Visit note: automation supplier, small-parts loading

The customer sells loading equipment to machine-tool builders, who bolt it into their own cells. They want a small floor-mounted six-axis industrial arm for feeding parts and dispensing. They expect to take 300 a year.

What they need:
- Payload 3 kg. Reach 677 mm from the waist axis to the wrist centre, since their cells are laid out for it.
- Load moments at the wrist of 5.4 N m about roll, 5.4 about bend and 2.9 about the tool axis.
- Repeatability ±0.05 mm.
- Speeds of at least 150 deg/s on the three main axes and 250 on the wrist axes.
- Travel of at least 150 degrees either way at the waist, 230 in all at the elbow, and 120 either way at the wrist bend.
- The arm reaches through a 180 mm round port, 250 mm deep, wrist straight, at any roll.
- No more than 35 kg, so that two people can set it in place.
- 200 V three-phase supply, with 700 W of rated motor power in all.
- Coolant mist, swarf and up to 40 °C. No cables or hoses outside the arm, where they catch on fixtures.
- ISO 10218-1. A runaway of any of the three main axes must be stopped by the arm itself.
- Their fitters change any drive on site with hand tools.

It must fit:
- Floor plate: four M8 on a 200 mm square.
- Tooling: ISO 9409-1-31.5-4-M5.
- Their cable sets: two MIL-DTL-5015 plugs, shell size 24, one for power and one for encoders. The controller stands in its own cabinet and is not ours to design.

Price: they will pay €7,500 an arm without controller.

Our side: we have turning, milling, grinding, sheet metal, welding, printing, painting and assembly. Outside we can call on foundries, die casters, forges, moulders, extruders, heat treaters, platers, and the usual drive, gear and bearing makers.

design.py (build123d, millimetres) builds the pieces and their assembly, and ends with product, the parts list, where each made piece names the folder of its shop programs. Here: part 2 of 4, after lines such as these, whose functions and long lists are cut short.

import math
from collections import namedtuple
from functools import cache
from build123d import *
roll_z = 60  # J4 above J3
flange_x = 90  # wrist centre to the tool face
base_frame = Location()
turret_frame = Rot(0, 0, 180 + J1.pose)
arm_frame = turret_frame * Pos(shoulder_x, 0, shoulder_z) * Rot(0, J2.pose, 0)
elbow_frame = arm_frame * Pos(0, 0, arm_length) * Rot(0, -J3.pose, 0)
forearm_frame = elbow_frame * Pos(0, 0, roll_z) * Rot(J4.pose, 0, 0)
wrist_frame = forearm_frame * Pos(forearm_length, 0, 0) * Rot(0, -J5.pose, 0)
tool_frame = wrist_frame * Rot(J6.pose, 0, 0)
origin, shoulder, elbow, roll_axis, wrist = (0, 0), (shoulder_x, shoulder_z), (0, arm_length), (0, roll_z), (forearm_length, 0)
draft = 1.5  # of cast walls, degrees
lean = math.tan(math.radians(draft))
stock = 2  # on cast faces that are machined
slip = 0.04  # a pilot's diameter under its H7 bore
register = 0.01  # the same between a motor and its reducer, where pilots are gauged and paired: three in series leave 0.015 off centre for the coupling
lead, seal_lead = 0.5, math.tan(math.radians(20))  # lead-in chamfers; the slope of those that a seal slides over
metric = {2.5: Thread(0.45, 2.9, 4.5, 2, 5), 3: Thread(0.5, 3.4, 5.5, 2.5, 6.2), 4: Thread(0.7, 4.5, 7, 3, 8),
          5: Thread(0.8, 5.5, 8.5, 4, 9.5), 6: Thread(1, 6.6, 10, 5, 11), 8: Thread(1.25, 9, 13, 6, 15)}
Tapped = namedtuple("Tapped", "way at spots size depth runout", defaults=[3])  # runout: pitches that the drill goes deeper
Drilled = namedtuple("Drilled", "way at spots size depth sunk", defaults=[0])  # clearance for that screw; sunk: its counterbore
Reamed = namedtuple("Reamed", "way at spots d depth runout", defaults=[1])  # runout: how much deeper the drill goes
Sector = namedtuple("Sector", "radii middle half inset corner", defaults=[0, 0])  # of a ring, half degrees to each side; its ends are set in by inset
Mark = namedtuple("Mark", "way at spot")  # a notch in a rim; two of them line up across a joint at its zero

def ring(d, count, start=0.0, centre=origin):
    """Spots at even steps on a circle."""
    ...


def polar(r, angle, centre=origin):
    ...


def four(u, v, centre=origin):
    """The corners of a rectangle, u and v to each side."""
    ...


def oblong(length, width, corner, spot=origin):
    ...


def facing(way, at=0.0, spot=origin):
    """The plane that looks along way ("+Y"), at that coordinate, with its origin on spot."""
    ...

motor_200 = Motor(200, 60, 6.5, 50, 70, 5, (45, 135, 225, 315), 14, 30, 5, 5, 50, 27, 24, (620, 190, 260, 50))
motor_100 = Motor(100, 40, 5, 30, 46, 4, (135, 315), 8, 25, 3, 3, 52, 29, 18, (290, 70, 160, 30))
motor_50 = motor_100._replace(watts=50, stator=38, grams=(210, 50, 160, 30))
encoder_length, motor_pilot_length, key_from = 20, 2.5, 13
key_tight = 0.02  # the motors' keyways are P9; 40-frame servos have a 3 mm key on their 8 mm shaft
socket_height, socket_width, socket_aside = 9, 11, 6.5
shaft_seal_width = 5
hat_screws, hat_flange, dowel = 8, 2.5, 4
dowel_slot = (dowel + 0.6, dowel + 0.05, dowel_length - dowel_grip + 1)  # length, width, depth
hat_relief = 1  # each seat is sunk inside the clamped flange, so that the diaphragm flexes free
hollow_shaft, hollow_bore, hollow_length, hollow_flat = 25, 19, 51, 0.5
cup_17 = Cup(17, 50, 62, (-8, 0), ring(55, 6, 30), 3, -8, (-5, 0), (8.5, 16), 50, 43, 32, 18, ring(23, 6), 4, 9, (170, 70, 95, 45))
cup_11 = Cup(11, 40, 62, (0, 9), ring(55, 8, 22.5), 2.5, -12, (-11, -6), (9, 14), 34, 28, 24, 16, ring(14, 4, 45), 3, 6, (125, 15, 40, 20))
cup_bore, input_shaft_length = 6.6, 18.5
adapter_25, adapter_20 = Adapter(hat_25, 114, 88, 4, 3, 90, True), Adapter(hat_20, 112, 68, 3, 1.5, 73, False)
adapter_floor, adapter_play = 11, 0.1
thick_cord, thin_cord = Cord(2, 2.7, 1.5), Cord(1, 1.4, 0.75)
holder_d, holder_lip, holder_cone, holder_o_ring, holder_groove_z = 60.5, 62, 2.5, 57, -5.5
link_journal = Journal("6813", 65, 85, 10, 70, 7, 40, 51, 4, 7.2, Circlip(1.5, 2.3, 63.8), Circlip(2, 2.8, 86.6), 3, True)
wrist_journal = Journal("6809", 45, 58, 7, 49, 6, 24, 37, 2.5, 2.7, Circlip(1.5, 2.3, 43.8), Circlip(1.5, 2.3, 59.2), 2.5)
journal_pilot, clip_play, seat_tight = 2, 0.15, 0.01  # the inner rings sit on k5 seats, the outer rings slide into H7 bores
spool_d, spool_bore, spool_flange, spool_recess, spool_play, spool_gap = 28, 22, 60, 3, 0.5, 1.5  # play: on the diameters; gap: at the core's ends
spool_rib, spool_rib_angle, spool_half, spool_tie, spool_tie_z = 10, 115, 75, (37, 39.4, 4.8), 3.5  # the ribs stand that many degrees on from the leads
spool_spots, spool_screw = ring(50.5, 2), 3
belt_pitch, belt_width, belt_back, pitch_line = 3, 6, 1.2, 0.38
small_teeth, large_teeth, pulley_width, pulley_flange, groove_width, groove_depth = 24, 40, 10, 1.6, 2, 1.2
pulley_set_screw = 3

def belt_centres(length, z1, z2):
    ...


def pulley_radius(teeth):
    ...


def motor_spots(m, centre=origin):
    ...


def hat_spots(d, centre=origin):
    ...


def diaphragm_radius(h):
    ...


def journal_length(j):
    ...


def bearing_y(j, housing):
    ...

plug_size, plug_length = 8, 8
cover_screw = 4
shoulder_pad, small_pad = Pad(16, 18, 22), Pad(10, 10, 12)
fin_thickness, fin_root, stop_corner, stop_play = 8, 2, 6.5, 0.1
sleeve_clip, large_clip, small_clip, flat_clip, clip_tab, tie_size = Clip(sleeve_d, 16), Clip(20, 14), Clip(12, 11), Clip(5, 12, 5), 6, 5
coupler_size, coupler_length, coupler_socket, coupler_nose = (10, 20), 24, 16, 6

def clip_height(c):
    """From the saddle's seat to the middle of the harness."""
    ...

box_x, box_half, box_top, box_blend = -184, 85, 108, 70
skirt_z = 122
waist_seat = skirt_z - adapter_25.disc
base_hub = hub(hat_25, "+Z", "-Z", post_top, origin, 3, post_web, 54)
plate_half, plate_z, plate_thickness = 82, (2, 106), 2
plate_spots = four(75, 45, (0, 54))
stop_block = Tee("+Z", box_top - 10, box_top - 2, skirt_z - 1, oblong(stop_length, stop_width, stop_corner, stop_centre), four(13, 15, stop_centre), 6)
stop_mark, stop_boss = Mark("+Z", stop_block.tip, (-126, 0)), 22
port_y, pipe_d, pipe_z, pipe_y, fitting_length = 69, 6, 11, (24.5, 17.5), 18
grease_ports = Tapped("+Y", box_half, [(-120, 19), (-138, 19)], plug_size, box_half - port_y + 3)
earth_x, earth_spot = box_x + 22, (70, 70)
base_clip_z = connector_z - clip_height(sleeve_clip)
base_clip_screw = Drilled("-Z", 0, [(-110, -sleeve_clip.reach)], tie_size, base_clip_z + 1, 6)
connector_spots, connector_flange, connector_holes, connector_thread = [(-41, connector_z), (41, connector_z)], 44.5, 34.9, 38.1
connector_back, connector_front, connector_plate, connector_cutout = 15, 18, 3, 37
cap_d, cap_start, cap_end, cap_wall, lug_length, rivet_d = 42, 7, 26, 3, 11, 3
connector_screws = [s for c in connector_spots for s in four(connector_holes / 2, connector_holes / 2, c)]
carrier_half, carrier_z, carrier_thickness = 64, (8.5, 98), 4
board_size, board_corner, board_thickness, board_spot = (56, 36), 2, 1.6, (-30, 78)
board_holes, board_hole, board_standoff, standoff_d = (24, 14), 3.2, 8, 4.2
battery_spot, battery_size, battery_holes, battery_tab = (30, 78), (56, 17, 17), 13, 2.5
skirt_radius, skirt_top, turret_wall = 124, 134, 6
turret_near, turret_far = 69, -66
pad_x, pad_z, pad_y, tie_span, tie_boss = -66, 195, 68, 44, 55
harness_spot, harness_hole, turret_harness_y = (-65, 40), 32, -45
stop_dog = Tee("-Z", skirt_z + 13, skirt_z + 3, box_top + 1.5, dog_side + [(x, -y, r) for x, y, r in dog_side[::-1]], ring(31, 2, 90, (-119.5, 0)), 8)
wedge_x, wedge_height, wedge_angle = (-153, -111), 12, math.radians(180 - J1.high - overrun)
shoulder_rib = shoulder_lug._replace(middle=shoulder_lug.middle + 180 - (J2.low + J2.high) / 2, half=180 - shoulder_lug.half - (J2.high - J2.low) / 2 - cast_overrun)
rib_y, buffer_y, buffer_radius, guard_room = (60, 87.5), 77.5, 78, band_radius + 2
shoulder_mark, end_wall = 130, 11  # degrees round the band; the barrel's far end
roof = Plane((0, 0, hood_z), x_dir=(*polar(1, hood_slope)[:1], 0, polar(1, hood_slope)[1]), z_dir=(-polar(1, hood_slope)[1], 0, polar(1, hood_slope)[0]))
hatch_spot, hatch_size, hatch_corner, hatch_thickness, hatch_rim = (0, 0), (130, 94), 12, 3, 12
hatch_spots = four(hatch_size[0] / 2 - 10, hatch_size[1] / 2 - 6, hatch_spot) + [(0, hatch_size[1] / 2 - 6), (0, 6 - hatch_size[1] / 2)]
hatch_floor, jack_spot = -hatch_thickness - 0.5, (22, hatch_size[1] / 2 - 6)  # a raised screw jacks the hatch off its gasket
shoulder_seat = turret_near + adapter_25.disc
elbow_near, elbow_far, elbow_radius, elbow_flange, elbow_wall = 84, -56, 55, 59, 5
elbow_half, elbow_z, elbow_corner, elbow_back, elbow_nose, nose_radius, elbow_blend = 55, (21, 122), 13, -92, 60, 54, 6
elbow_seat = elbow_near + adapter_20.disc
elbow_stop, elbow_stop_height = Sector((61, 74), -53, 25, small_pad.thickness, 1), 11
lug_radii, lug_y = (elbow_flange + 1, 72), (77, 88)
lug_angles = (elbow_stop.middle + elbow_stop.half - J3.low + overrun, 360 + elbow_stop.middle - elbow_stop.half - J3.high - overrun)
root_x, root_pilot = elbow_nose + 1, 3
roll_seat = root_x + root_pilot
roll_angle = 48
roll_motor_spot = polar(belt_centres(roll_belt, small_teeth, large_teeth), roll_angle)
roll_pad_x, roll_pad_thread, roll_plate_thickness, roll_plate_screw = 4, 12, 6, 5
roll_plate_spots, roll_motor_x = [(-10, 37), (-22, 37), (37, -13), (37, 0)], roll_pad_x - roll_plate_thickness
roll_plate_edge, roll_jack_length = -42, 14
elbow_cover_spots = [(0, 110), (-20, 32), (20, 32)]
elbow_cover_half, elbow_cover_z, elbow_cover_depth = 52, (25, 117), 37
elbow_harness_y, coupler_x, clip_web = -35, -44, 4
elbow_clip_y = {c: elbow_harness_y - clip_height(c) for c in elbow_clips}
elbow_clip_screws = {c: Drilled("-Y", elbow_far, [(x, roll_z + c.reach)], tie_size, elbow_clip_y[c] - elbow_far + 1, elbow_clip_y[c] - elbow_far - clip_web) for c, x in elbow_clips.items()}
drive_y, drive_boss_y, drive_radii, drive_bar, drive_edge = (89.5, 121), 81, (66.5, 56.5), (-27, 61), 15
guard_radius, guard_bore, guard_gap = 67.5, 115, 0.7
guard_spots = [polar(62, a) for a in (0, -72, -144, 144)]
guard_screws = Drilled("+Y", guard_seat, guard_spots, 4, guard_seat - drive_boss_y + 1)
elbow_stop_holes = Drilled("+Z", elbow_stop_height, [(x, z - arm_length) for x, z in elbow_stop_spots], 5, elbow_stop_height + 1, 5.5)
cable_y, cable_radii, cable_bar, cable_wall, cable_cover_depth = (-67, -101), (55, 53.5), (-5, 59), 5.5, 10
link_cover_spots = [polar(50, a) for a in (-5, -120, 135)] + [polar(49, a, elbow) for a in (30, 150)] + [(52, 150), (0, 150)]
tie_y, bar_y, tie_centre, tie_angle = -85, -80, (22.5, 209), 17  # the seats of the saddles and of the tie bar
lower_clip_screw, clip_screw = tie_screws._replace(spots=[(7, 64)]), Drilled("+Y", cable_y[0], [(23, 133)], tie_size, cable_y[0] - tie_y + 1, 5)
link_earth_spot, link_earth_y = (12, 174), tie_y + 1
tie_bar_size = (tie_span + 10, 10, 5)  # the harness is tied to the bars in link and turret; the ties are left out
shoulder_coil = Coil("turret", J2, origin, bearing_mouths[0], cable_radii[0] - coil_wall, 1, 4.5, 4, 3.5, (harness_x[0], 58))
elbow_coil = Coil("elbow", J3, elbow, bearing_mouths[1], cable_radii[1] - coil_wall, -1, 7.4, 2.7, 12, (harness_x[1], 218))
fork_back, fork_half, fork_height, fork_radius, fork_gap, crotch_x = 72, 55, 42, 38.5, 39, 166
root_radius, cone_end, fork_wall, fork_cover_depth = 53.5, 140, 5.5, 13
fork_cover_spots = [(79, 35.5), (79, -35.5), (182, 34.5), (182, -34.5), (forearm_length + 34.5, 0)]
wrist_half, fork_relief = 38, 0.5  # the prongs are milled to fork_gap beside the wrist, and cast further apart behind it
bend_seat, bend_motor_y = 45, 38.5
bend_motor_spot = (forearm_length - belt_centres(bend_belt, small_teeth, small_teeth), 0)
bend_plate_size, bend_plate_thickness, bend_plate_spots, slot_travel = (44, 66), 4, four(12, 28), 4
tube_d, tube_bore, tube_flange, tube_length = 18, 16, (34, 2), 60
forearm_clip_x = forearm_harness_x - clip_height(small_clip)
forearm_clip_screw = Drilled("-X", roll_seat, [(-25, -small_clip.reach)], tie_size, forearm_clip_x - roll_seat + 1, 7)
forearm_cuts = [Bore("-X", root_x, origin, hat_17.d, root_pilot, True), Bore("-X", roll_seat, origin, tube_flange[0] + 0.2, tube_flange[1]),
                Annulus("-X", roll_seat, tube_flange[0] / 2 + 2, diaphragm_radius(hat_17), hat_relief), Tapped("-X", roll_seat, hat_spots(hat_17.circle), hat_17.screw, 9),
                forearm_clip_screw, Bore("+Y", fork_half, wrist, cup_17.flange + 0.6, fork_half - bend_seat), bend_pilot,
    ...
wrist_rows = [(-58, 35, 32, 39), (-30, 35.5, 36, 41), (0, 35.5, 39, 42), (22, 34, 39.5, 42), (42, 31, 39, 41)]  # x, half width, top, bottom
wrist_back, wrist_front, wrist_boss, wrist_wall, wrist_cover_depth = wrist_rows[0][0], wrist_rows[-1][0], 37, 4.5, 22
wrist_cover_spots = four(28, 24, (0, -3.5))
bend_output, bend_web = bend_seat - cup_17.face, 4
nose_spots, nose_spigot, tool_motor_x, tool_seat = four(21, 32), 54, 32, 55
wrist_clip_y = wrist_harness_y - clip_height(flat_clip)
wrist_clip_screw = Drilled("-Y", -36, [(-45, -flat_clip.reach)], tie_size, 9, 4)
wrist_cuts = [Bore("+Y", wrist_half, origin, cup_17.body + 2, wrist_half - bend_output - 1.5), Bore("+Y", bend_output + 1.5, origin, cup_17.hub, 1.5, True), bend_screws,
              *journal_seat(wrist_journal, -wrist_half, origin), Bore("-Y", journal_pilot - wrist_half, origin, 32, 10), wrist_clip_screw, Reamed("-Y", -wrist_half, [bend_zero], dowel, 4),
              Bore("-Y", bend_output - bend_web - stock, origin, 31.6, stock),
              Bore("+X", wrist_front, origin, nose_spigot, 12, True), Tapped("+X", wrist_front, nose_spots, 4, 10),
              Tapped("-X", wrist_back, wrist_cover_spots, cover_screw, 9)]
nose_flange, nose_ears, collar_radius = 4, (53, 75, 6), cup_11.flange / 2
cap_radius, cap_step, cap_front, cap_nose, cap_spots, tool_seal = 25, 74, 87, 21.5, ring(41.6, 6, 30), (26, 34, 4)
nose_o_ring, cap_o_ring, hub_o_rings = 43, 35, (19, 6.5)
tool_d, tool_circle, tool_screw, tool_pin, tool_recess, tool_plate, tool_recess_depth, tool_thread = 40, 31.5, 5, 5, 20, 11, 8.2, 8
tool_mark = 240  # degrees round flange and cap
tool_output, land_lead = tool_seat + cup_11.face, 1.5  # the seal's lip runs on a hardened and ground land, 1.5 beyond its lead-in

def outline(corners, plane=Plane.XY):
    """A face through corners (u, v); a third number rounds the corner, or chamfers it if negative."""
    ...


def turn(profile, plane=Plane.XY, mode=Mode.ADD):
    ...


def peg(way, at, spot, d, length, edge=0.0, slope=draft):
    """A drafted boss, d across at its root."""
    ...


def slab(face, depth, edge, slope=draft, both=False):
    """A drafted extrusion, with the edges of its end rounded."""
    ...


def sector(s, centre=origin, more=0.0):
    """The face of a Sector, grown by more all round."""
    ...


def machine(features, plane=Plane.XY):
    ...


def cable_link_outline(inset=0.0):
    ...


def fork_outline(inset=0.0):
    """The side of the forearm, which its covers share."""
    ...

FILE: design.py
def crotch(inset=0.0):
    """The gap between the prongs."""
    rows = [(-45, 20), (-24, 0.7), (0, 0), (24, 0.7), (45, 20)]
    with BuildPart() as part:
        loft([outline(oblong(300, 2 * (fork_gap + fork_relief + inset + abs(z) * lean), 7 + inset, (crotch_x - inset - back + 150, 0)), Plane.XY.offset(z)) for z, back in rows], ruled=True)
    return part.part


@cache
def forearm_skin():
    with BuildPart() as part:
        extrude(Plane.XZ * fork_outline(), fork_half, both=True)
        turn([(0, root_x), (root_radius, root_x), (root_radius, fork_back - 1, 6), (fork_radius, cone_end), (0, cone_end)], facing("+X"))
        add(crotch(), mode=Mode.SUBTRACT)
        add([peg(way, k * fork_gap, wrist, 2 * wrist_boss + 1, 3, slope=0) for way, k in (("+Y", 1), ("-Y", -1))])
    return part.part


@cache
def forearm_room():
    """The bay of the J5 motor, open to both sides, and the channels in the prongs."""
    back, high, out = fork_back + 6, fork_height - fork_wall - 1, fork_half + 5
    with BuildPart() as part:
        extrude(outline([(back, high, 14), (back, -high, 14), (crotch_x, 1 - high, 10), (crotch_x, high - 1, 10)], Plane.XZ), out, both=True)
        turn([(0, back), (root_radius - 8, back, 3), (high - 3, cone_end - 6), (0, cone_end - 6)], facing("+X"))
        add(crotch(fork_wall + 1 - fork_relief), mode=Mode.SUBTRACT)
        for way in ("+Y", "-Y"):
            add(slab(outline(oblong(76, 57, 8, (186, 0)), facing(way, out * int(way[0] + "1")).reverse()), out - fork_gap - fork_wall - 0.5, 3, 0))
        extrude(outline(oblong(60, 44, 8, (230, 0)), facing("+Y", bend_seat + stock)), out - bend_seat - stock)
        for z in (-1, 1):
            add(slab(outline(oblong(40, 30, 4, (bend_motor_spot[0], z * 38)), facing("-Y", bend_motor_y + stock)), 15.5, 3, 0), mode=Mode.SUBTRACT)
        add(peg("+X", root_x - 5, origin, 26, 25, slope=0))
        add(peg("+X", back - 2, forearm_clip_screw.spots[0], 13, forearm_clip_x - back + 2, 1), mode=Mode.SUBTRACT)
    return part.part


def make_forearm():
    with BuildPart() as part:
        add(forearm_skin())
        add(forearm_room(), mode=Mode.SUBTRACT)
        machine(forearm_cuts)
    return part.part


def wrist_section(half, top, bottom, inset=0.0):
    """Drafted sides under an arched top and bottom."""
    half, top, bottom = half - inset, top - inset, bottom - inset
    side = [(half - 0.8, 5 - bottom, 7 - inset), (half, 0), (half - 0.8, top - 5, 7 - inset)]
    return [*side, (0, top + 1, 2.8 * half), *[(-c[0], *c[1:]) for c in side[::-1]], (0, -bottom - 1, 2.8 * half)]


@cache
def wrist_skin():
    with BuildPart() as part:
        loft([outline(wrist_section(*row), Plane.YZ.offset(x)) for x, *row in wrist_rows])
        turn([(0, -wrist_half), (wrist_boss, -wrist_half), (wrist_boss, wrist_half), (0, wrist_half)], facing("+Y"))
    return part.part


@cache
def wrist_room():
    """The bay of the J6 motor."""
    with BuildPart() as part:
        loft([outline(wrist_section(*row, wrist_wall), Plane.YZ.offset(x - 8 * (x in (wrist_back, wrist_front)))) for x, *row in wrist_rows])
        add(peg("-Y", wrist_half, origin, cup_17.body + 12, wrist_half - bend_output + bend_web + stock, 3), mode=Mode.SUBTRACT)
        add(peg("+Y", -wrist_half, origin, wrist_journal.collar + 2, 9.5, 1.5), mode=Mode.SUBTRACT)
        add(peg("+Y", -wrist_half, wrist_clip_screw.spots[0], 15, wrist_half + wrist_clip_y, 1), mode=Mode.SUBTRACT)
        for y, z in wrist_cover_spots:
            add(slab(outline(oblong(20, 20, 4.5, (y + math.copysign(5.5, y), z + math.copysign(5.5, z))), Plane.YZ.offset(wrist_back - 20)), 35, 3, 0), mode=Mode.SUBTRACT)
    return part.part


def make_wrist():
    with BuildPart() as part:
        add(wrist_skin())
        add(wrist_room(), mode=Mode.SUBTRACT)
        machine(wrist_cuts)
    return part.part


# Cast covers lie with their rim on z = 0.
Cover = namedtuple("Cover", "rim depth edge wall slope spots seat notched", defaults=[False])
link_cover = Cover(cable_link_outline, cable_cover_depth, 8, 3.5, 3, link_cover_spots, 5)
fork_cover = Cover(fork_outline, fork_cover_depth, 7, 3.3, 3, fork_cover_spots, 9)
elbow_cover = Cover(lambda inset=0: outline(oblong(2 * (elbow_cover_half - inset), elbow_cover_z[1] - elbow_cover_z[0] - 2 * inset, 13 - inset, (0, sum(elbow_cover_z) / 2))),
                    elbow_cover_depth, 7, 3.5, 3, elbow_cover_spots, 27)
wrist_cover = Cover(lambda inset=0: outline([(*c[:2], max(c[2], 11 - inset)) if len(c) > 2 else (*c, 100) for c in wrist_section(*wrist_rows[0][1:], inset)]),
                    wrist_cover_depth, 6, 3.5, 10, wrist_cover_spots, 5, True)


def corner_notch(c, spot, more=0.0):
    """Where a screw's head stands at an open corner; more: the wall behind it."""
    centre = [v + math.copysign(9, v) for v in spot]
    return slab(-outline(oblong(30 + 2 * more, 30 + 2 * more, 6 + more, centre), Plane.XY.offset(c.depth)), c.depth - c.seat - 1 + 2.2 * more, 1, 2)


def cover_skin(c):
    with BuildPart() as part:
        add(slab(c.rim(), c.depth, c.edge, c.slope))
        if c.notched:
            add([corner_notch(c, spot) for spot in c.spots], mode=Mode.SUBTRACT)
    return part.part


def cover_room(c):
    with BuildPart() as part:
        add(slab(c.rim(c.wall + 0.1), c.depth - c.wall, c.edge - c.wall, c.slope))
        add([corner_notch(c, spot, c.wall) if c.notched else peg("-Z", c.depth, spot, metric[cover_screw].counterbore + 4 + 2 * c.depth * lean, c.depth + 1) for spot in c.spots], mode=Mode.SUBTRACT)
    return part.part


def cover_screws(c):
    top = c.seat + 1 if c.notched else c.depth
    return Drilled("+Z", top, c.spots, cover_screw, top + 1, top - c.seat)


def make_cover(c):
    with BuildPart() as part:
        add(cover_skin(c))
        add(cover_room(c), mode=Mode.SUBTRACT)
        machine([cover_screws(c)])
    return part.part


def make_link_cover():
    return make_cover(link_cover)


def make_fork_cover():
    return make_cover(fork_cover)


def make_elbow_cover():
    return make_cover(elbow_cover)


def make_wrist_cover():
    return make_cover(wrist_cover)


# ---------------------------------------------------------------- turned pieces: (radius, z) up the outside, then down the bore
def turned(profile, features=()):
    with BuildPart() as part:
        turn(profile)
        machine(features)
    return part.part


def seal_bore(m, face, top):
    """From top down to the motor's face: the way for its shaft, the seat of the shaft seal, and its pilot."""
    pilot_floor = face + motor_pilot_length + 1
    seal_floor = pilot_floor + shaft_seal_width
    return [(m.seal / 2 - 2, top), (m.seal / 2 - 2, seal_floor), (m.seal / 2, seal_floor), (m.seal / 2, pilot_floor, -lead), (m.pilot / 2, pilot_floor), (m.pilot / 2, face, -lead)]


def adapter_profile(a):
    """Spigot for the housing, pilot for the reducer, relief for its diaphragm, and the bore for the seal or its holder."""
    spigot, relief = (a.spigot - adapter_play) / 2, diaphragm_radius(a.hat)
    seat = [(holder_d / 2, -hat_relief), (holder_d / 2, holder_cone - adapter_floor), (holder_d / 2 + holder_cone * seal_lead, -adapter_floor)]
    return [(spigot, -adapter_floor, -lead), (spigot, -a.disc), (a.d / 2, -a.disc, -lead), (a.d / 2, a.rim, -lead), (a.hat.d / 2, a.rim, -lead), (a.hat.d / 2, 0),
            (relief, 0), (relief, -hat_relief), *(seat if a.holder else seal_bore(a.hat.motor, -adapter_floor, -hat_relief))]


def adapter_holes(a):
    """The motor's holes lie inside the O-ring, so they are blind."""
    m = a.hat.motor
    return [Drilled("+Z", 0, hat_spots(a.hat.circle), a.hat.screw, a.disc + 1), Tapped("-Z", -adapter_floor, motor_spots(m), m.screw, 6.8, 2)]


def o_groove(bore, z, cord=thick_cord):
    return [(bore / 2, z), (bore / 2, z - cord.depth), (bore / 2 + cord.width, z - cord.depth), (bore / 2 + cord.width, z)]


def make_adapter(a):
    with BuildPart() as part:
        turn(adapter_profile(a))
        turn(o_groove(a.o_ring, 0), mode=Mode.SUBTRACT)
        machine(adapter_holes(a))
    return part.part


def make_large_adapter():
    return make_adapter(adapter_25)


def make_elbow_adapter():
    return make_adapter(adapter_20)


holder_groove = (holder_d - 2 * thick_cord.depth, holder_groove_z, holder_groove_z + thick_cord.width)
holder_radius, holder_neck = (holder_d - register) / 2, holder_cone - adapter_floor - adapter_play
holder_profile = [(holder_lip / 2, -adapter_floor), (holder_lip / 2, holder_neck - (holder_lip / 2 - holder_radius) / seal_lead), (holder_radius, holder_neck),
                  (holder_radius, holder_groove[1]), (holder_groove[0] / 2, holder_groove[1]), (holder_groove[0] / 2, holder_groove[2]), (holder_radius, holder_groove[2]),
                  (holder_radius, -hat_relief, -lead), *seal_bore(motor_200, -adapter_floor, -hat_relief)]


def make_seal_holder():
    """The motor's face shuts its lip in the adapter."""
    return turned(holder_profile)


# The guard ring turns with the drive link and closes the gap round the J2 reducer; z = 0 lies on the link.
guard_width = drive_boss_y - turret_near - guard_gap
guard_profile = [(guard_radius, 0, -lead), (guard_radius, guard_width, -lead), (guard_bore / 2, guard_width, -lead), (guard_bore / 2, 0, -lead)]
guard_holes = [Tapped("-Z", 0, guard_spots, guard_screws.size, guard_width + 2), Mark("+Z", guard_width, polar(guard_radius, shoulder_mark))]


def make_guard_ring():
    return turned(guard_profile, guard_holes)


def journal_profile(j, grinding_stock=0.0):
    groove, end, seat = j.collar_length + j.width, journal_length(j), (j.seat + seat_tight) / 2 + grinding_stock
    recess = (spool_flange + spool_play) / 2
    mouth = [(recess, end, -lead), (recess, end - spool_recess), (j.bore / 2, end - spool_recess, -lead)] if j.spool else [(j.bore / 2, end, -1)]
    return [((j.collar - slip) / 2, 0, -lead), ((j.collar - slip) / 2, j.collar_length), (seat, j.collar_length), (seat, groove),
            (j.clip.groove / 2, groove), (j.clip.groove / 2, groove + j.clip.thickness + clip_play), (seat, groove + j.clip.thickness + clip_play), (seat, end, -lead),
            *mouth, (j.bore / 2, 0, -1)]


def journal_holes(j):
    return Drilled("+Z", journal_length(j), ring(j.circle, 4, 45), j.screw, journal_length(j) + 1, j.sunk)


spool_seat = journal_length(link_journal) - spool_recess
spool_threads = Tapped("+Z", spool_seat, spool_spots, spool_screw, 6.5)


def make_link_journal():
    return turned(journal_profile(link_journal), [journal_holes(link_journal), spool_threads])


def make_wrist_journal():
    return turned(journal_profile(wrist_journal), [journal_holes(wrist_journal)])


# The liner keeps the wrist's cables off the fast hollow shaft of J4.
tube_profile = [(tube_flange[0] / 2, 0), (tube_flange[0] / 2, tube_flange[1]), (tube_d / 2, tube_flange[1]), (tube_d / 2, tube_length, -0.3),
                (tube_bore / 2, tube_length, -0.3), (tube_bore / 2, 0, -1)]


def make_cable_liner():
    return turned(tube_profile)


# Nose, cap and tool flange lie along z as they do along the wrist's X.
ear_radius, reducer_room = 44, tool_motor_x + motor_pilot_length + shaft_seal_width + 3
nose_profile = [((nose_spigot - slip) / 2, tool_motor_x, -lead), ((nose_spigot - slip) / 2, wrist_front), (ear_radius, wrist_front), (ear_radius, wrist_front + nose_flange),
                (collar_radius, wrist_front + nose_flange), (collar_radius, tool_seat, -lead), (cup_11.body / 2, tool_seat, -lead), (cup_11.body / 2, reducer_room),
                *seal_bore(motor_50, tool_motor_x, reducer_room)]
nose_screws = Drilled("+Z", wrist_front + nose_flange, nose_spots, 4, nose_flange + 1)
nose_holes = [nose_screws, Tapped("+Z", tool_seat, cup_11.spots, cup_11.screw, 8), Tapped("-Z", tool_motor_x, [(v, -u) for u, v in motor_spots(motor_50)], motor_50.screw, 8)]


def nose_ear_outline():
    with BuildSketch() as sketch:
        RectangleRounded(*nose_ears)
        Circle(collar_radius + 1)
        fillet([v for v in sketch.vertices() if abs(Vector(v).length - collar_radius - 1) < 0.01 and abs(v.Y) > 1], 6)
    return sketch.sketch.face()


def make_nose():
    with BuildPart() as part:
        turn(nose_profile)
        extrude(nose_ear_outline(), tool_seat, mode=Mode.INTERSECT)
        turn(o_groove(nose_o_ring, tool_seat), mode=Mode.SUBTRACT)
        machine(nose_holes)
    return part.part


cap_seat, cap_floor, cap_recess = tool_seat + cup_11.flange_z[1], flange_x - tool_plate - 0.5, tool_d / 2 + 0.5
cap_seal = cap_floor - 1.5
cap_profile = [(cap_radius, cap_seat, -0.3), (cap_radius, cap_step), (cap_radius - 0.5, cap_step), (cap_radius - 0.5, cap_front - 4), (cap_nose, cap_front), (cap_recess, cap_front),
               (cap_recess, cap_floor), (tool_seal[0] / 2 + 1, cap_floor), (tool_seal[0] / 2 + 1, cap_seal), (tool_seal[1] / 2, cap_seal),
               (tool_seal[1] / 2, cap_seat + 1), (tool_seal[1] / 2 + seal_lead, cap_seat)]
cap_screws = Drilled("+Z", cap_front, cap_spots, cup_11.screw, cap_front - cap_seat + 1, cap_front - cap_floor + cup_11.screw)
cap_holes = [cap_screws, Mark("+Z", cap_front, polar(cap_nose, tool_mark))]


def make_nose_cap():
    return turned(cap_profile, cap_holes)


tool_floor, tool_pilot = flange_x - tool_recess_depth, tool_output - 2
tool_screws = Drilled("+Z", tool_floor, cup_11.hub_spots, cup_11.hub_screw, tool_floor - tool_output + 1)
tool_port = Tapped("+Z", tool_floor, [origin], 4, tool_floor - tool_pilot + 1.5)  # J6 is greased through the middle of the flange, by a needle that leaves the air a way out
tool_holes = [tool_screws, tool_port, Tapped("+Z", flange_x, ring(tool_circle, 4), tool_screw, tool_thread, 2), Reamed("+Z", flange_x, [polar(tool_circle / 2, 45)], tool_pin, tool_thread - 1),
              Mark("+Z", flange_x, polar(tool_d / 2, tool_mark))]


def tool_profile(grinding_stock=0.0):
    pilot, land = (cup_bore - slip) / 2, tool_seal[0] / 2
    return [(pilot, tool_pilot, -0.3), (pilot, tool_output), (land - land_lead * seal_lead, tool_output), (land + grinding_stock, tool_output + land_lead + grinding_stock / seal_lead),
            (land + grinding_stock, flange_x - tool_plate, lead), (tool_d / 2, flange_x - tool_plate, -0.3), (tool_d / 2, flange_x, -lead),
            (tool_recess / 2, flange_x, -lead), (tool_recess / 2, tool_floor), (0, tool_floor), (0, tool_pilot)]


def make_tool_flange():
    return turned(tool_profile(), tool_holes)


# ---------------------------------------------------------------- printed spools, lying along z as their journals do
def coil_width(c):
    """From the journal's end to the link's cover."""
    return c.floor - cable_y[1] + link_cover.depth - link_cover.wall


def make_spool(c):
    """Its flange is in two halves, so that the leads are laid in from the side with their plugs on."""
    angle, face = 90 + c.hand * spool_rib_angle, journal_length(link_journal)
    top, pilot, window = face + coil_width(c) - spool_gap, (link_journal.bore - spool_play) / 2, link_journal.bore / 2 + lead
    groove, groove_top = spool_tie[0] / 2, spool_tie_z + spool_tie[2] + spool_play
    with BuildPart() as part:
        turn([(spool_bore / 2, spool_gap), (pilot, spool_gap, -1), (pilot, spool_tie_z), (groove, spool_tie_z), (groove, groove_top), (pilot, groove_top),
              (pilot, spool_seat), (window + 1, spool_seat), (window + 1, face), (spool_bore / 2, face)])
        Box(spool_flange, spool_rib, 2 * top, rotation=(0, 0, angle), mode=Mode.INTERSECT)
        turn([(spool_bore / 2, spool_gap), (spool_d / 2, spool_gap, 1.5), (spool_d / 2, top, 1), (spool_bore / 2, top)])
        for middle in (angle, angle + 180):
            extrude(Plane.XY.offset(spool_seat) * sector(Sector((window, spool_flange / 2), middle, spool_half, corner=3)), spool_recess)
        with Locations(*[(*s, face) for s in spool_spots]):
            CounterSinkHole(metric[spool_screw].clear / 2, countersink(spool_screw) / 2, counter_sink_angle=90)
    return part.part

def make_shoulder_spool():
    return make_spool(shoulder_coil)


def make_elbow_spool():
    return make_spool(elbow_coil)


# ---------------------------------------------------------------- milled stops
def make_tee(t, features=()):
    """Its screws are countersunk, since the other fin passes over its foot."""
    plan = outline(t.corners, Plane.XY.offset(t.seat))
    box = plan.bounding_box()
    side = [(box.size.Y, t.seat), (box.size.Y, t.foot), (fin_thickness / 2, t.foot, fin_root), (fin_thickness / 2, t.tip)]
    with BuildPart() as part:
        extrude(outline(side + [(-y, *rest) for y, *rest in side[::-1]], Plane.YZ.offset(box.center().X)), box.size.X, both=True)
        extrude(plan, t.tip - t.seat, mode=Mode.INTERSECT)
        with Locations(*[facing(t.way, t.foot, s) for s in t.spots]):
            CounterSinkHole(metric[t.screw].clear / 2, countersink(t.screw) / 2, counter_sink_angle=90)
        machine(features)
    return part.part


def make_stop_block():
    return make_tee(stop_block, [stop_mark])


def make_stop_dog():
    return make_tee(stop_dog)


def make_elbow_stop():
    """Its ends lie flat on the pads."""
    with BuildPart() as part:
        extrude(sector(elbow_stop), elbow_stop_height)
        machine([elbow_stop_holes])
    return part.part


# ---------------------------------------------------------------- laser-cut plates, lying on z = 0
Plate = namedtuple("Plate", "thickness corners holes slots tapped sunk", defaults=[(), (), (), ()])  # holes: (d, spots); slots: (size, spots, angle); tapped, sunk: (size, spots)
board_spots, battery_spots = four(*board_holes, board_spot), ring(2 * battery_holes, 2, 90, battery_spot)
connector_panel = Plate(plate_thickness, oblong(2 * plate_half, plate_z[1] - plate_z[0], 3, (0, sum(plate_z) / 2)),
                        [(connector_cutout, connector_spots), (metric[3].clear, connector_screws), (metric[cover_screw].clear, plate_spots)])
carrier = Plate(carrier_thickness, oblong(2 * carrier_half, carrier_z[1] - carrier_z[0], 3, (0, sum(carrier_z) / 2)),
                [(connector_cutout, connector_spots), (standoff_d, board_spots)], tapped=[(3, connector_screws + battery_spots)])
hatch = Plate(hatch_thickness, oblong(*hatch_size, hatch_corner, hatch_spot), tapped=[(4, [jack_spot])], sunk=[(3, hatch_spots)])
tie_bar = Plate(tie_bar_size[2], oblong(*tie_bar_size[:2], 3), tapped=[(tie_size, ring(tie_span, 2))])
bend_plate = Plate(bend_plate_thickness, oblong(*bend_plate_size, 4), [(motor_50.pilot + 0.2, [origin])], [(4, bend_plate_spots, 0)], [(motor_50.screw, motor_spots(motor_50))])
# The J4 motor's plate arches over the axis, so that the belt and the large pulley can be seen and reached.
roll_plate = Plate(roll_plate_thickness, [(45, -22, 7), (45, 48, 9), (4.5, 48, 3), (4.5, 44, 1), (-4.5, 44, 2), (-8, 48, 3), (roll_plate_edge, 48, 4), (roll_plate_edge, 27, 4), (-13, 27, 10), (29, -6, 6), (29, -22, 7)],
                   [(motor_100.pilot + 0.2, [roll_motor_spot])], [(roll_plate_screw, roll_plate_spots, roll_angle)], [(motor_100.screw, motor_spots(motor_100, roll_motor_spot))])
# J1's pad lies as it does beside the dog's fin.
wedge = Plate(wedge_height, [(x, fin_thickness / 2) for x in wedge_x] + [(x, -x * math.tan(wedge_angle) - fin_thickness / 2 / math.cos(wedge_angle), 1) for x in wedge_x[::-1]])


def countersink(size):
    return 2.24 * size  # ISO 10642


def make_plate(p):
    with BuildPart() as part:
        with BuildSketch():
            add(outline(p.corners))
            for d, spots in (*p.holes, *p.tapped):
                with Locations(*spots):
                    Circle(d / 2, mode=Mode.SUBTRACT)
            for size, spots, angle in p.slots:
                with Locations(*spots):
                    SlotCenterToCenter(slot_travel, metric[size].clear, angle, mode=Mode.SUBTRACT)
        extrude(amount=p.thickness)
        for size, spots in p.sunk:
            with Locations(*[(*s, p.thickness) for s in spots]):
                CounterSinkHole(metric[size].clear / 2, countersink(size) / 2, counter_sink_angle=90)
    return part.part


def make_connector_plate():
    return make_plate(connector_panel)


def make_board_carrier():
    return make_plate(carrier)


def make_hatch():
    return make_plate(hatch)


def make_tie_bar():
    return make_plate(tie_bar)


def make_bend_motor_plate():
    return make_plate(bend_plate)


def make_roll_motor_plate():
    return make_plate(roll_plate)


def make_stop_pad():
    return make_plate(wedge)


def make_battery_board():
    """Joins the encoders' battery and a second socket, so that a new pack goes in before the old one comes out."""
    return make_plate(Plate(board_thickness, oblong(*board_size, board_corner), [(board_hole, four(*board_holes))]))


# ---------------------------------------------------------------- bought units
def motor_block(m, top, length, socket=None):
    """A length of the motor's square case, relieved for the screws, with a keyed socket that opens to the rear."""
    with BuildSketch(Plane.XY.offset(top)) as section:
        Rectangle(m.frame, m.frame)
        Circle(m.circle / 2 + 1, mode=Mode.INTERSECT)
        with Locations(*ring(m.circle, 4, 45)):
            Circle(metric[m.screw].head / 2 + 0.8, mode=Mode.SUBTRACT)
    extrude(section.sketch, -length)
    if socket:
        with Locations((m.frame / 2 - 1, socket[1], socket[2])):
            Box(socket_height + 1, socket_width, min(length - 8, 20), align=(Align.MIN, Align.CENTER, Align.MIN))


def motor_sockets(m):
    """Where the power and brake lead, and the encoder's lead, plug in."""
    x = (m.frame + socket_height) / 2
    return (x, socket_aside, 4 - m.stator), (x, -socket_aside, -m.stator - m.brake - 12)


def make_stator(m):
    r = m.shaft / 2 + 0.03
    with BuildPart() as part:
        with BuildSketch():
            Rectangle(m.frame, m.frame)
            Circle(m.circle / 2 + 3.5, mode=Mode.INTERSECT)
            with Locations(*motor_spots(m)):
                Circle(metric[m.screw].clear / 2, mode=Mode.SUBTRACT)
        extrude(amount=-m.flange)
        motor_block(m, -m.flange, m.stator - m.flange, motor_sockets(m)[0])
        turn([(0, 0), ((m.pilot - register) / 2, 0), ((m.pilot - register) / 2, motor_pilot_length, -lead), (0, motor_pilot_length)])
        turn([(0, 5), (r, 5), (r, -6), (m.frame / 4 + 0.5, -6), (m.frame / 4 + 0.5, 6 - m.stator), (r, 6 - m.stator), (r, -m.stator), (0, -m.stator)], mode=Mode.SUBTRACT)
    return part.part


def key_length(m):
    return m.shaft_length - key_from - (1 if m.key > 3 else 2)


def key_shape(m, low, length, tight=0.0):
    """DIN 6885 A: a key with round ends in a shaft along z."""
    with BuildSketch(facing("+X", m.shaft / 2 - 0.6 * m.key, (0, low + length / 2))) as plan:
        SlotOverall(length, m.key - tight, 90)
    return plan.sketch


def make_key(m):
    with BuildPart() as part:
        extrude(key_shape(m, key_from, key_length(m)), m.key)
    return part.part


def make_rotor(m):
    """Shaft with its keyway, magnets, the brake's disc and the encoder's disc."""
    r, drum, disc, code = m.shaft / 2 - 0.01, m.frame / 4, -m.stator - m.brake + 5, -m.stator - m.brake - 4
    with BuildPart() as part:
        turn([(0, code - 1), (drum, code - 1), (drum, code), (r, code), (r, disc - 2), (drum + 3, disc - 2), (drum + 3, disc), (r, disc), (r, 6.05 - m.stator), (drum, 6.05 - m.stator),
              (drum, -6.05), (r, -6.05), (r, m.shaft_length, -lead), (0, m.shaft_length)])
        extrude(key_shape(m, key_from, key_length(m), key_tight), m.key, mode=Mode.SUBTRACT)
        machine([Tapped("+Z", m.shaft_length, [origin], m.end_screw, 2.4 * m.end_screw)])
    return part.part


def make_brake(m):
    r, disc = m.shaft / 2 + 0.5, -m.stator - m.brake + 5
    with BuildPart() as part:
        motor_block(m, -m.stator, m.brake)
        turn([(0, 0), (r, 0), (r, disc + 0.1), (m.frame / 4 + 4, disc + 0.1), (m.frame / 4 + 4, disc - 2.1), (r, disc - 2.1), (r, disc - 6), (0, disc - 6)], mode=Mode.SUBTRACT)
    return part.part


def make_encoder(m):
    top = -m.stator - m.brake
    with BuildPart() as part:
        motor_block(m, top, encoder_length, motor_sockets(m)[1])
        add(peg("-Z", top, origin, m.frame / 2 + 6, 10, slope=0), mode=Mode.SUBTRACT)
    return part.part


def race(r, z, roller, low, high, outer):
    """One side of a crossed roller race, from z = low to high; the rollers are drawn with the inner ring."""
    gap, tip = (0.5, roller) if outer else (-0.5, roller - 0.04)
    flank = roller - 0.5 if outer else min(tip + 0.5, (high - low) / 2 - 0.2)
    return [(r + gap, low), (r + gap, z - flank), (r + tip, z), (r + gap, z + flank), (r + gap, high)] if outer else \
        [(r + gap, low), (r + gap, z - flank), (r + flank - 0.5, z), (r + gap, z + flank), (r + gap, high)]


def hat_race(h, outer):
    return race(h.race / 2, (hat_flange + h.outer) / 2, 3.5, hat_flange, h.outer + (not outer), outer)


def hat_holes(h):
    return Drilled("+Z", h.outer, hat_spots(h.circle), h.screw, h.outer + 1)


def make_hat_flexspline(h):
    c, r, inner = h.cup / 2, (h.d - register) / 2, h.cup / 2 - 1 if h.motor else hollow_shaft / 2 + 0.03
    return turned([(inner, 0), (r, 0, -lead), (r, hat_flange), (diaphragm_radius(h), hat_flange), (diaphragm_radius(h), 1), (c, 1), (c, h.length - 2), (c - 1, h.length - 2),
                   *[(c - 1, 2), (inner, 2)] * (not h.motor)], [hat_holes(h)])


def make_hat_outer_ring(h):
    return turned([((h.d - register) / 2, h.outer), ((h.d - register) / 2, hat_flange), *hat_race(h, True)], [hat_holes(h)])


def make_hat_inner_ring(h):
    return turned([(h.cup / 2 + 2, h.outer + 1), (h.cup / 2 + 2, hat_flange), *hat_race(h, False)])


def spline_holes(h):
    return Tapped("+Z", h.length, hat_spots(h.spline_circle), h.spline_screw, h.length - h.outer - 1)


def make_hat_spline(h):
    """The circular spline; on J1 to J3 with an O-ring groove and the dowels' slots, on J4 with the input bearing's plate."""
    c, r = h.cup / 2 + 0.05, (h.spline - slip) / 2
    face = [*o_groove(h.cup + 3, h.length)[::-1], (c, h.length)] if h.motor else [(hollow_shaft / 2 + 0.03, h.length), (hollow_shaft / 2 + 0.03, h.length - 1.5), (c, h.length - 1.5)]
    with BuildPart() as part:
        turn([(c, h.outer + 1), (r, h.outer + 1), (r, h.length, -lead), *face])
        machine([spline_holes(h)])
        if h.motor:
            with BuildSketch(Plane.XY.offset(h.length)):
                with PolarLocations(h.spline_circle / 2, 2):
                    SlotOverall(*dowel_slot[:2])
            extrude(amount=-dowel_slot[2], mode=Mode.SUBTRACT)
    return part.part


def wave_generator(m, tip, cam, low, high):
    """The cam with its thin bearing, drawn round, floats on a keyed hub by an Oldham coupling; the motor's shaft is drawn against the hub's web by a screw."""
    bore, hub_r, web = m.shaft / 2, m.shaft / 2 + m.key + 1, tip + 2.5
    start, t = tip - m.shaft_length + key_from - 1, metric[m.end_screw]
    with BuildPart() as part:
        turn([(bore, start, -lead), (hub_r, start), (hub_r, low), (cam, low), (cam, high), (hub_r, high), (hub_r, max(high, web) + 0.5), (t.counterbore / 2, max(high, web) + 0.5),
              (t.counterbore / 2, web), (t.clear / 2, web), (t.clear / 2, tip), (bore, tip)])
        with Locations((0, 0, start)):
            Box(key_top(m), m.key, tip - start, align=(Align.MIN, Align.CENTER, Align.MIN), mode=Mode.SUBTRACT)
    return part.part


def make_hat_wave_generator(h):
    cam, low, high = h.cup / 2 - 1.05, h.length - 11, h.length - 3
    if h.motor:
        return wave_generator(h.motor, h.motor.shaft_length - adapter_floor, cam, low, high)
    r = hollow_shaft / 2 - 0.01
    with BuildPart() as part:
        turn([(r, 0.5), (r, 2.05), (r + 2, 2.05), (r + 2, low), (cam, low), (cam, high), (r + 2, high), (r + 2, h.length - 1.55), (r, h.length - 1.55), (r, hollow_length, -lead),
              (hollow_bore / 2, hollow_length), (hollow_bore / 2, 0.5)])
        with Locations((0, r - hollow_flat, hollow_length)):
            Box(hollow_shaft, 2, pulley_width, align=(Align.CENTER, Align.MIN, Align.MAX), mode=Mode.SUBTRACT)
    return part.part


def cup_race(c, outer):
    return race(c.hub / 2 + 0.5, sum(c.race) / 2, 0.35 * (c.race[1] - c.race[0]), *c.race, outer)


def cup_holes(c):
    return Drilled("+Z", c.flange_z[1], c.spots, c.screw, c.flange_z[1] - c.flange_z[0] + 1)


cap_threads = Tapped("+Z", cup_11.flange_z[1], cap_spots, cup_11.screw, 5.5)


def make_cup_spline(c):
    """The case with the circular spline in it."""
    r, bore, (low, high) = (c.body - register) / 2, c.cup / 2 + 0.05, c.flange_z
    with BuildPart() as part:
        turn([(bore, c.back), (r, c.back, -lead), (r, c.race[0]), (bore, c.race[0])])
        turn([(bore, low), (c.flange / 2, low, -lead), (c.flange / 2, high, -lead), (bore, high)])
        if c is cup_17:
            turn([(motor_50.shaft / 2 + 0.03, c.back), (bore + 1, c.back), (bore + 1, c.teeth[0]), (motor_50.shaft / 2 + 0.03, c.teeth[0])])
        else:
            turn(o_groove(cap_o_ring, high, thin_cord), mode=Mode.SUBTRACT)
            machine([cap_threads])
        machine([cup_holes(c)])
    return part.part


def make_cup_bearing(c):
    return turned([((c.ring - slip) / 2, c.race[1], -lead), ((c.ring - slip) / 2, c.race[0]), *cup_race(c, True)])


def output_holes(c):
    return Tapped("+Z", c.face, c.hub_spots, c.hub_screw, c.hub_thread, 1)


def make_cup_flexspline(c):
    """J6's hub is bored for the tool flange's pilot. J5's is solid and its threads are blind, so that the unit keeps its grease."""
    r, floor, rim = c.cup / 2, c.race[0] - 1, c.teeth[0] + 0.5
    bore = cup_bore / 2 if c is cup_11 else 0
    flank = [(min(p[0], c.hub / 2 - slip / 2) if p[1] in c.race else p[0], p[1]) for p in cup_race(c, False)]
    with BuildPart() as part:
        turn([(r - 1, rim), (r, rim), (r, floor), (flank[0][0], floor), *flank[1:-1], (flank[0][0], c.race[1]), (flank[0][0], c.face, -lead),
              (bore, c.face), (bore, floor - 1), (r - 1, floor - 1)])
        for bore in hub_o_rings * (c is cup_11):
            turn(o_groove(bore, c.face, thin_cord), mode=Mode.SUBTRACT)
        machine([output_holes(c)])
    return part.part


def make_cup_wave_generator(c):
    cam, low, high, m = c.cup / 2 - 1.05, c.teeth[0] + 0.05, c.teeth[1], motor_50
    if c is cup_11:
        return wave_generator(m, tool_motor_x + m.shaft_length - tool_seat, cam, low, high)
    with BuildPart() as part:
        turn([(0, -input_shaft_length), (m.shaft / 2 - 0.01, -input_shaft_length, -lead), (m.shaft / 2 - 0.01, low), (cam, low), (cam, high), (0, high)])
        extrude(key_shape(m, 1 - input_shaft_length, 8), m.key)
    return part.part


def make_ring(bore, d, width, edge=0.3):
    return turned([(d / 2, 0, -edge), (d / 2, width, -edge), (bore / 2, width, -edge), (bore / 2, 0, -edge)])


def make_bearing_ring(j, outer):
    """The balls are drawn with the inner ring."""
    return turned([(j.outer / 2, j.width, -lead), (j.outer / 2, 0, -lead)] * outer + [(j.seat / 2, j.width, -lead), (j.seat / 2, 0, -lead)] * (not outer)
                  + race((j.seat + j.outer) / 4 - 0.5, j.width / 2, j.width / 4, 0, j.width, outer))


def make_circlip(j, outer):
    """A snap ring as it sits in the link's bore or on the journal."""
    c = j.bore_clip if outer else j.clip
    low = c.groove / 2 - c.band * outer
    high, thick = low + c.band, c.thickness
    with BuildPart() as part:
        revolve(outline([(low, 0), (high, 0), (high, thick), (low, thick)], Plane.XZ), Axis.Z, 345)
    return part.part


def make_lip_seal(shaft, d, width):
    """Its open side, on z = 0, faces the grease."""
    r = shaft / 2
    return turned([(d / 2, 0), (d / 2, width, -0.3), (r + 1, width), (r, width - 1), (r, 1), (r + 1.5, 1), (r + 1.5, width - 1.5), (d / 2 - 1.2, width - 1.5), (d / 2 - 1.2, 0)])


def make_buffer(p):
    """Glued by its face on z = 0."""
    with BuildPart() as part:
        Box(*p, align=(Align.CENTER, Align.CENTER, Align.MIN))
        fillet(part.edges().filter_by(Axis.Y), 1)
    return part.part


def make_o_ring(bore, cord=thick_cord):
    with BuildPart() as part:
        Torus((bore + cord.d) / 2, cord.d / 2)
    return part.part


def face_ring(at, z, bore, cord=thick_cord):
    """An O-ring on the floor of its groove in the face at z."""
    return at * Pos(0, 0, z + cord.d / 2 - cord.depth) * make_o_ring(bore, cord)


def pulley_profile(teeth, bore):
    r = pulley_radius(teeth)
    return [(r + 2, 0, -0.3), (r + 2, pulley_flange), (r, pulley_flange), (r, pulley_width), (bore / 2, pulley_width, -0.3), (bore / 2, 0, -0.3)]


def key_top(m):
    """From the shaft's axis to the floor of the hub's keyway, DIN 6885."""
    return m.shaft / 2 + 0.46 * m.key


def pulley_screw(teeth, bore):
    """The set screw, square to the key."""
    return Tapped("+Y", pulley_radius(teeth), [(0, (pulley_width + pulley_flange) / 2)], pulley_set_screw, pulley_radius(teeth) - bore / 2 + 1.5)


def make_pulley(teeth, bore):
    """One flange; the two pulleys of a belt face opposite ways."""
    with BuildPart() as part:
        turn(pulley_profile(teeth, bore))
        with BuildSketch(Plane.XY.offset(pulley_flange)):
            with PolarLocations(pulley_radius(teeth) - groove_depth + groove_width, teeth):
                SlotOverall(2 * groove_width, groove_width)  # the S3M tooth space as a round groove
        extrude(amount=pulley_width, mode=Mode.SUBTRACT)
        if bore == motor_50.shaft:
            Box(key_top(motor_50), motor_50.key, 3 * pulley_width, align=(Align.MIN, Align.CENTER, Align.CENTER), mode=Mode.SUBTRACT)
        machine([pulley_screw(teeth, bore)])
    return part.part


def make_small_pulley():
    return make_pulley(small_teeth, motor_50.shaft)


def make_large_pulley():
    return make_pulley(large_teeth, hollow_shaft)


def make_belt(length, z1, z2):
    """From a pulley at the origin to one along x; drawn without its teeth."""
    centres = belt_centres(length, z1, z2)

    def loop(more):
        r1, r2 = pulley_radius(z1) + more, pulley_radius(z2) + more
        a = math.degrees(math.acos((r1 - r2) / centres))
        with BuildSketch() as sketch:
            with BuildLine():
                ThreePointArc(polar(r1, a), (-r1, 0), polar(r1, -a))
                ThreePointArc(polar(r2, -a, (centres, 0)), (centres + r2, 0), polar(r2, a, (centres, 0)))
                for k in (a, -a):
                    Line(polar(r1, k), polar(r2, k, (centres, 0)))
            make_face()
        return sketch.sketch

    with BuildPart() as part:
        extrude(loop(belt_back), belt_width / 2, both=True)
        extrude(loop(0), belt_width, both=True, mode=Mode.SUBTRACT)
    return part.part


def make_connector():
    with BuildPart() as part:
        with BuildSketch():
            RectangleRounded(connector_flange, connector_flange, 4)
            with Locations(*four(connector_holes / 2, connector_holes / 2)):
                Circle(metric[3].clear / 2, mode=Mode.SUBTRACT)
        extrude(amount=connector_plate)
        turn([(0, -connector_back), (connector_cutout / 2 - 0.5, -connector_back), (connector_cutout / 2 - 0.5, 1), (connector_thread / 2, 1), (connector_thread / 2, connector_front, -1),
              (connector_thread / 2 - 3, connector_front), (connector_thread / 2 - 3, 6), (0, 6)])
        with PolarLocations(9, 10):
            Cylinder(0.8, 15, align=(Align.CENTER, Align.CENTER, Align.MIN))
    return part.part


def make_connector_cap():
    r = connector_thread / 2
    return turned([(r, cap_start), (cap_d / 2, cap_start, -lead), (cap_d / 2, cap_end, 2), (rivet_d / 2, cap_end), (rivet_d / 2, cap_end - cap_wall),
                   (r - 3, cap_end - cap_wall), (r - 3, connector_front), (r, connector_front)])


def make_chain_lug():
    """The eye for a cap's chain, with its rivet, which is peened over inside the cap."""
    with BuildPart() as part:
        with BuildSketch(Plane.XY.offset(cap_end)):
            SlotCenterPoint((0, -lug_length / 2), (0, 0), 7)
            with Locations((0, -lug_length)):
                Circle(1.5, mode=Mode.SUBTRACT)
        extrude(amount=1)
        add([peg("+Z", cap_end + 1, origin, 2 * rivet_d, 1.5, 1), peg("-Z", cap_end, origin, rivet_d, cap_wall, slope=0), peg("-Z", cap_end - cap_wall, origin, rivet_d + 2, 1, 0.5)])
    return part.part


def make_battery():
    with BuildPart() as part:
        Box(*battery_size, align=(Align.CENTER, Align.CENTER, Align.MIN))
        fillet(part.edges().filter_by(Axis.X).group_by(Axis.Z)[-1], 7)
        with BuildSketch():
            SlotCenterToCenter(2 * battery_holes, 8, 90)
            with Locations(*ring(2 * battery_holes, 2, 90)):
                Circle(metric[3].clear / 2, mode=Mode.SUBTRACT)
        extrude(amount=battery_tab)
    return part.part


def make_cable_clip(c):
    """A saddle with its tapped foot at the origin; the tie is drawn in one with it."""
    centre, half = (c.reach, clip_height(c)), 5
    with BuildPart() as part:
        with BuildSketch():
            Circle(half)
            Rectangle(c.reach - 2, 2 * half, align=(Align.MIN, Align.CENTER))
            Circle(tie_size / 2, mode=Mode.SUBTRACT)
        extrude(amount=clip_tab)
        for more, mode in ((2, Mode.ADD), (0, Mode.SUBTRACT)):
            with BuildSketch(facing("-Y", 0, centre)):
                if c.square:
                    RectangleRounded(c.bore + more, c.bore + more, 1 + more / 2)
                elif c.spread:
                    SlotOverall(c.bore + c.spread + more, c.bore + more)
                else:
                    Circle((c.bore + more) / 2)
            extrude(amount=half, both=True, mode=mode)
    return part.part


def make_coupler(plug):
    """Either half of an in-line connector, with the socket's back on z = 0; contacts and latch are left out."""
    width, height = coupler_size
    low, high = (coupler_socket, coupler_length) if plug else (0, coupler_socket)
    with BuildPart() as part:
        extrude(outline(oblong(width, height, 1), Plane.XY.offset(low)), high - low)
        extrude(outline(oblong(width - 3, height - 3, 0.5), Plane.XY.offset(coupler_socket)), -coupler_nose, mode=Mode.ADD if plug else Mode.SUBTRACT)
    return part.part


def make_grommet():
    r, grip, lip = harness_hole / 2, skirt_top - skirt_z, 2
    return turned([(r + 1.5, -lip), (r + 1.5, 0), (r, 0), (r, grip), (r + 1, grip), (r - 0.5, grip + lip), (r - 2.5, grip + lip, 1), (r - 2.5, -lip, 1.5)])


def hexagon(across, top, length, mode=Mode.ADD):
    with BuildSketch(Plane.XY.offset(top)) as sketch:
        RegularPolygon(across / 2, 6, major_radius=False)
    extrude(sketch.sketch, -length, mode=mode)


def make_grease_fitting():
    """A push-in fitting; its thread points down from z = 0."""
    with BuildPart() as part:
        hexagon(12, 7, 7)
        turn([(0, -6), (plug_size / 2, -6, -lead), (plug_size / 2, 1), (5.5, 1), (5.5, fitting_length, -1), (0, fitting_length)])
        turn([(0, -6), (2, -6), (2, 4), (pipe_d / 2, 4), (pipe_d / 2, fitting_length), (0, fitting_length)], mode=Mode.SUBTRACT)
    return part.part


@cache
def make_screw(standard, size, length):
    """The head's seat lies on z = 0, and the shank points down."""
    t, r = metric[size], size / 2
    head, top, key = {"ISO4762": ([(t.head / 2, 0), (t.head / 2, size, -0.08 * size)], size, t.key),
                      "ISO7380": ([(0.95 * size, 0), (0.95 * size, 0.1 * size), (0.8 * size, 0.33 * size), (0.42 * size, 0.55 * size)], 0.55 * size, 0.63 * size),
                      "ISO10642": ([(r, r - countersink(size) / 2), (countersink(size) / 2, 0)], 0, 0.66 * size),
                      "ISO4026": ([], 0, r)}[standard]
    with BuildPart() as part:
        turn([(0, -length), (r, -length, -0.12 * size), *[(r, 0)] * (standard != "ISO10642"), *head, (0, top)])
        hexagon(key, top, 0.5 * size if standard != "ISO7380" else 0.35 * size, Mode.SUBTRACT)
    return part.part


# ---------------------------------------------------------------- where things sit
def on(frame, way, at, spot=origin, spin=0):
    """A place on a link, with z along way."""
    return frame * facing(way, at, spot).location * Rot(0, 0, spin)


def seats(frame, holes, above=0.0):
    """Where the heads of the screws in those holes bear."""
    return [on(frame, holes.way, holes.at, spot) * Pos(0, 0, above - getattr(holes, "sunk", 0)) for spot in holes.spots]


def flipped(place, z=0.0):
    return place * Pos(0, 0, z) * Rot(180, 0, 0)


# Each reducer's seat, with z toward its output, but on J4 toward its input; the three large joints are built alike.
waist_at, shoulder_at = on(turret_frame, "-Z", waist_seat), on(turret_frame, "+Y", shoulder_seat, shoulder, 180)
elbow_at, roll_at = on(elbow_frame, "+Y", elbow_seat, origin, 180), on(forearm_frame, "-X", roll_seat)
bend_at, nose_at, tool_at = on(forearm_frame, "-Y", bend_seat, wrist), on(wrist_frame, "+X", 0), on(tool_frame, "+X", 0)
splines_at = {"Waist": on(base_frame, "-Z", waist_seat), "Shoulder": on(arm_frame, "+Y", shoulder_seat), "Elbow": on(arm_frame, "+Y", elbow_seat, elbow),
              "Roll": on(elbow_frame, "-X", roll_seat, roll_axis)}
bend_output_at, tool_case_at, tool_output_at = on(wrist_frame, "-Y", bend_seat), nose_at * Pos(0, 0, tool_seat), tool_at * Pos(0, 0, tool_seat)
big_joints = {"Waist": (waist_at, adapter_25), "Shoulder": (shoulder_at, adapter_25), "Elbow": (elbow_at, adapter_20)}
motors = {**{name: (at * Pos(0, 0, -adapter_floor), a.hat.motor) for name, (at, a) in big_joints.items()},
          "Roll": (on(elbow_frame, "+X", roll_motor_x, (roll_motor_spot[0], roll_z + roll_motor_spot[1]), 180), motor_100),
          "Bend": (on(forearm_frame, "+Y", bend_motor_y, bend_motor_spot), motor_50), "Tool": (on(wrist_frame, "+X", tool_motor_x, origin, -90), motor_50)}
motor_at = {name: at for name, (at, m) in motors.items()}
roll_plate_at = on(elbow_frame, "+X", roll_motor_x, roll_axis)
roll_pulley_z, bend_pulley_z = roll_seat - hollow_length - roll_motor_x, motor_50.shaft_length - pulley_width
small_pulleys_at = [motor_at["Roll"] * Pos(0, 0, roll_pulley_z), motor_at["Bend"] * Pos(0, 0, bend_pulley_z), bend_at * Pos(0, 0, -input_shaft_length)]
large_pulley_at = splines_at["Roll"] * Pos(0, 0, hollow_length - pulley_width)
journals_at = [on(turret_frame, "-Y", turret_far + journal_pilot, shoulder), on(elbow_frame, "-Y", elbow_far + journal_pilot)]
wrist_journal_at = on(wrist_frame, "-Y", journal_pilot - wrist_half)
link_bearings_at = [on(arm_frame, "-Y", bearing_y(link_journal, y), spot) for y, spot in ((turret_far, origin), (elbow_far, elbow))]
wrist_bearing_at = on(forearm_frame, "-Y", bearing_y(wrist_journal, -wrist_half), wrist)
link_cover_at, elbow_cover_at, wrist_cover_at = on(arm_frame, "-Y", cable_y[1]), on(elbow_frame, "-X", elbow_back), on(wrist_frame, "-X", wrist_back)
fork_covers_at = [on(forearm_frame, "+Y", fork_half), on(forearm_frame, "-Y", -fork_half)]
panel_at, carrier_at, hatch_at = on(base_frame, "-X", box_x), on(base_frame, "+X", box_x), turret_frame * roof.location * Pos(0, 0, hatch_floor)
connectors_at = [on(base_frame, "-X", box_x - plate_thickness, spot) for spot in connector_spots]
board_at, battery_at = carrier_at * Pos(*board_spot, board_standoff), carrier_at * Pos(*battery_spot, carrier_thickness)
sleeve_clip_at = on(base_frame, "+Z", base_clip_z, base_clip_screw.spots[0], 90)
elbow_clips_at = {c: on(elbow_frame, "+Y", elbow_clip_y[c], s.spots[0], 90) for c, s in elbow_clip_screws.items()}
clips_at = [*[on(arm_frame, "-Y", tie_y, s.spots[0]) for s in (lower_clip_screw, clip_screw)], elbow_clips_at[large_clip]]
couplers_at = [on(elbow_frame, "-X", coupler_x, (elbow_harness_y + k * coupler_size[0] / 2, roll_z)) for k in (1, -1)]
small_clip_at, earth_at = on(forearm_frame, "+X", forearm_clip_x, forearm_clip_screw.spots[0], 90), on(base_frame, "-X", earth_x, earth_spot)
wrist_clip_at, link_earth_at = on(wrist_frame, "+Y", wrist_clip_y, wrist_clip_screw.spots[0], -90), on(arm_frame, "-Y", link_earth_y, link_earth_spot)
elbow_stop_at = on(arm_frame, "-Y", drive_y[0], elbow)
seals_at = {name: flipped(at, motor_pilot_length + 1 + shaft_seal_width) for name, at in motor_at.items()}
hub_ports_at = seats(base_frame, base_hub.plugs)
side_ports_at = [on(base_frame, "-Y", port_y, spot) for spot in grease_ports.spots]


def pad_on(place, radius, angle, side, slope=0.0):
    """A pad on a face that runs out from a joint's axis; side: the way round that it looks; slope: the face's draft."""
    return place * Rot(0, 0, angle) * Pos(radius, 0, 0) * Rot(-(90 + slope) * side, 0, 0)


wedges_at = [on(turret_frame, "+Z", stop_dog.tip), on(turret_frame, "-Z", stop_dog.tip + wedge_height)]
rib_at, lug_at = on(turret_frame, "-Y", buffer_y, shoulder), on(elbow_frame, "-Y", lug_y[1] - small_pad.height / 2)
shoulder_pads_at = [pad_on(rib_at, buffer_radius, shoulder_rib.middle + k * shoulder_rib.half, k, draft) * Pos(0, 0, -shoulder_rib.inset) for k in (1, -1)]
small_pads_at = [pad_on(lug_at, sum(lug_radii) / 2, angle, k) for angle, k in zip(lug_angles, (-1, 1))]
washer, large_washer = (4.3, 9, 0.8), (5.3, 10, 1)  # ISO 7089, M4 and M5
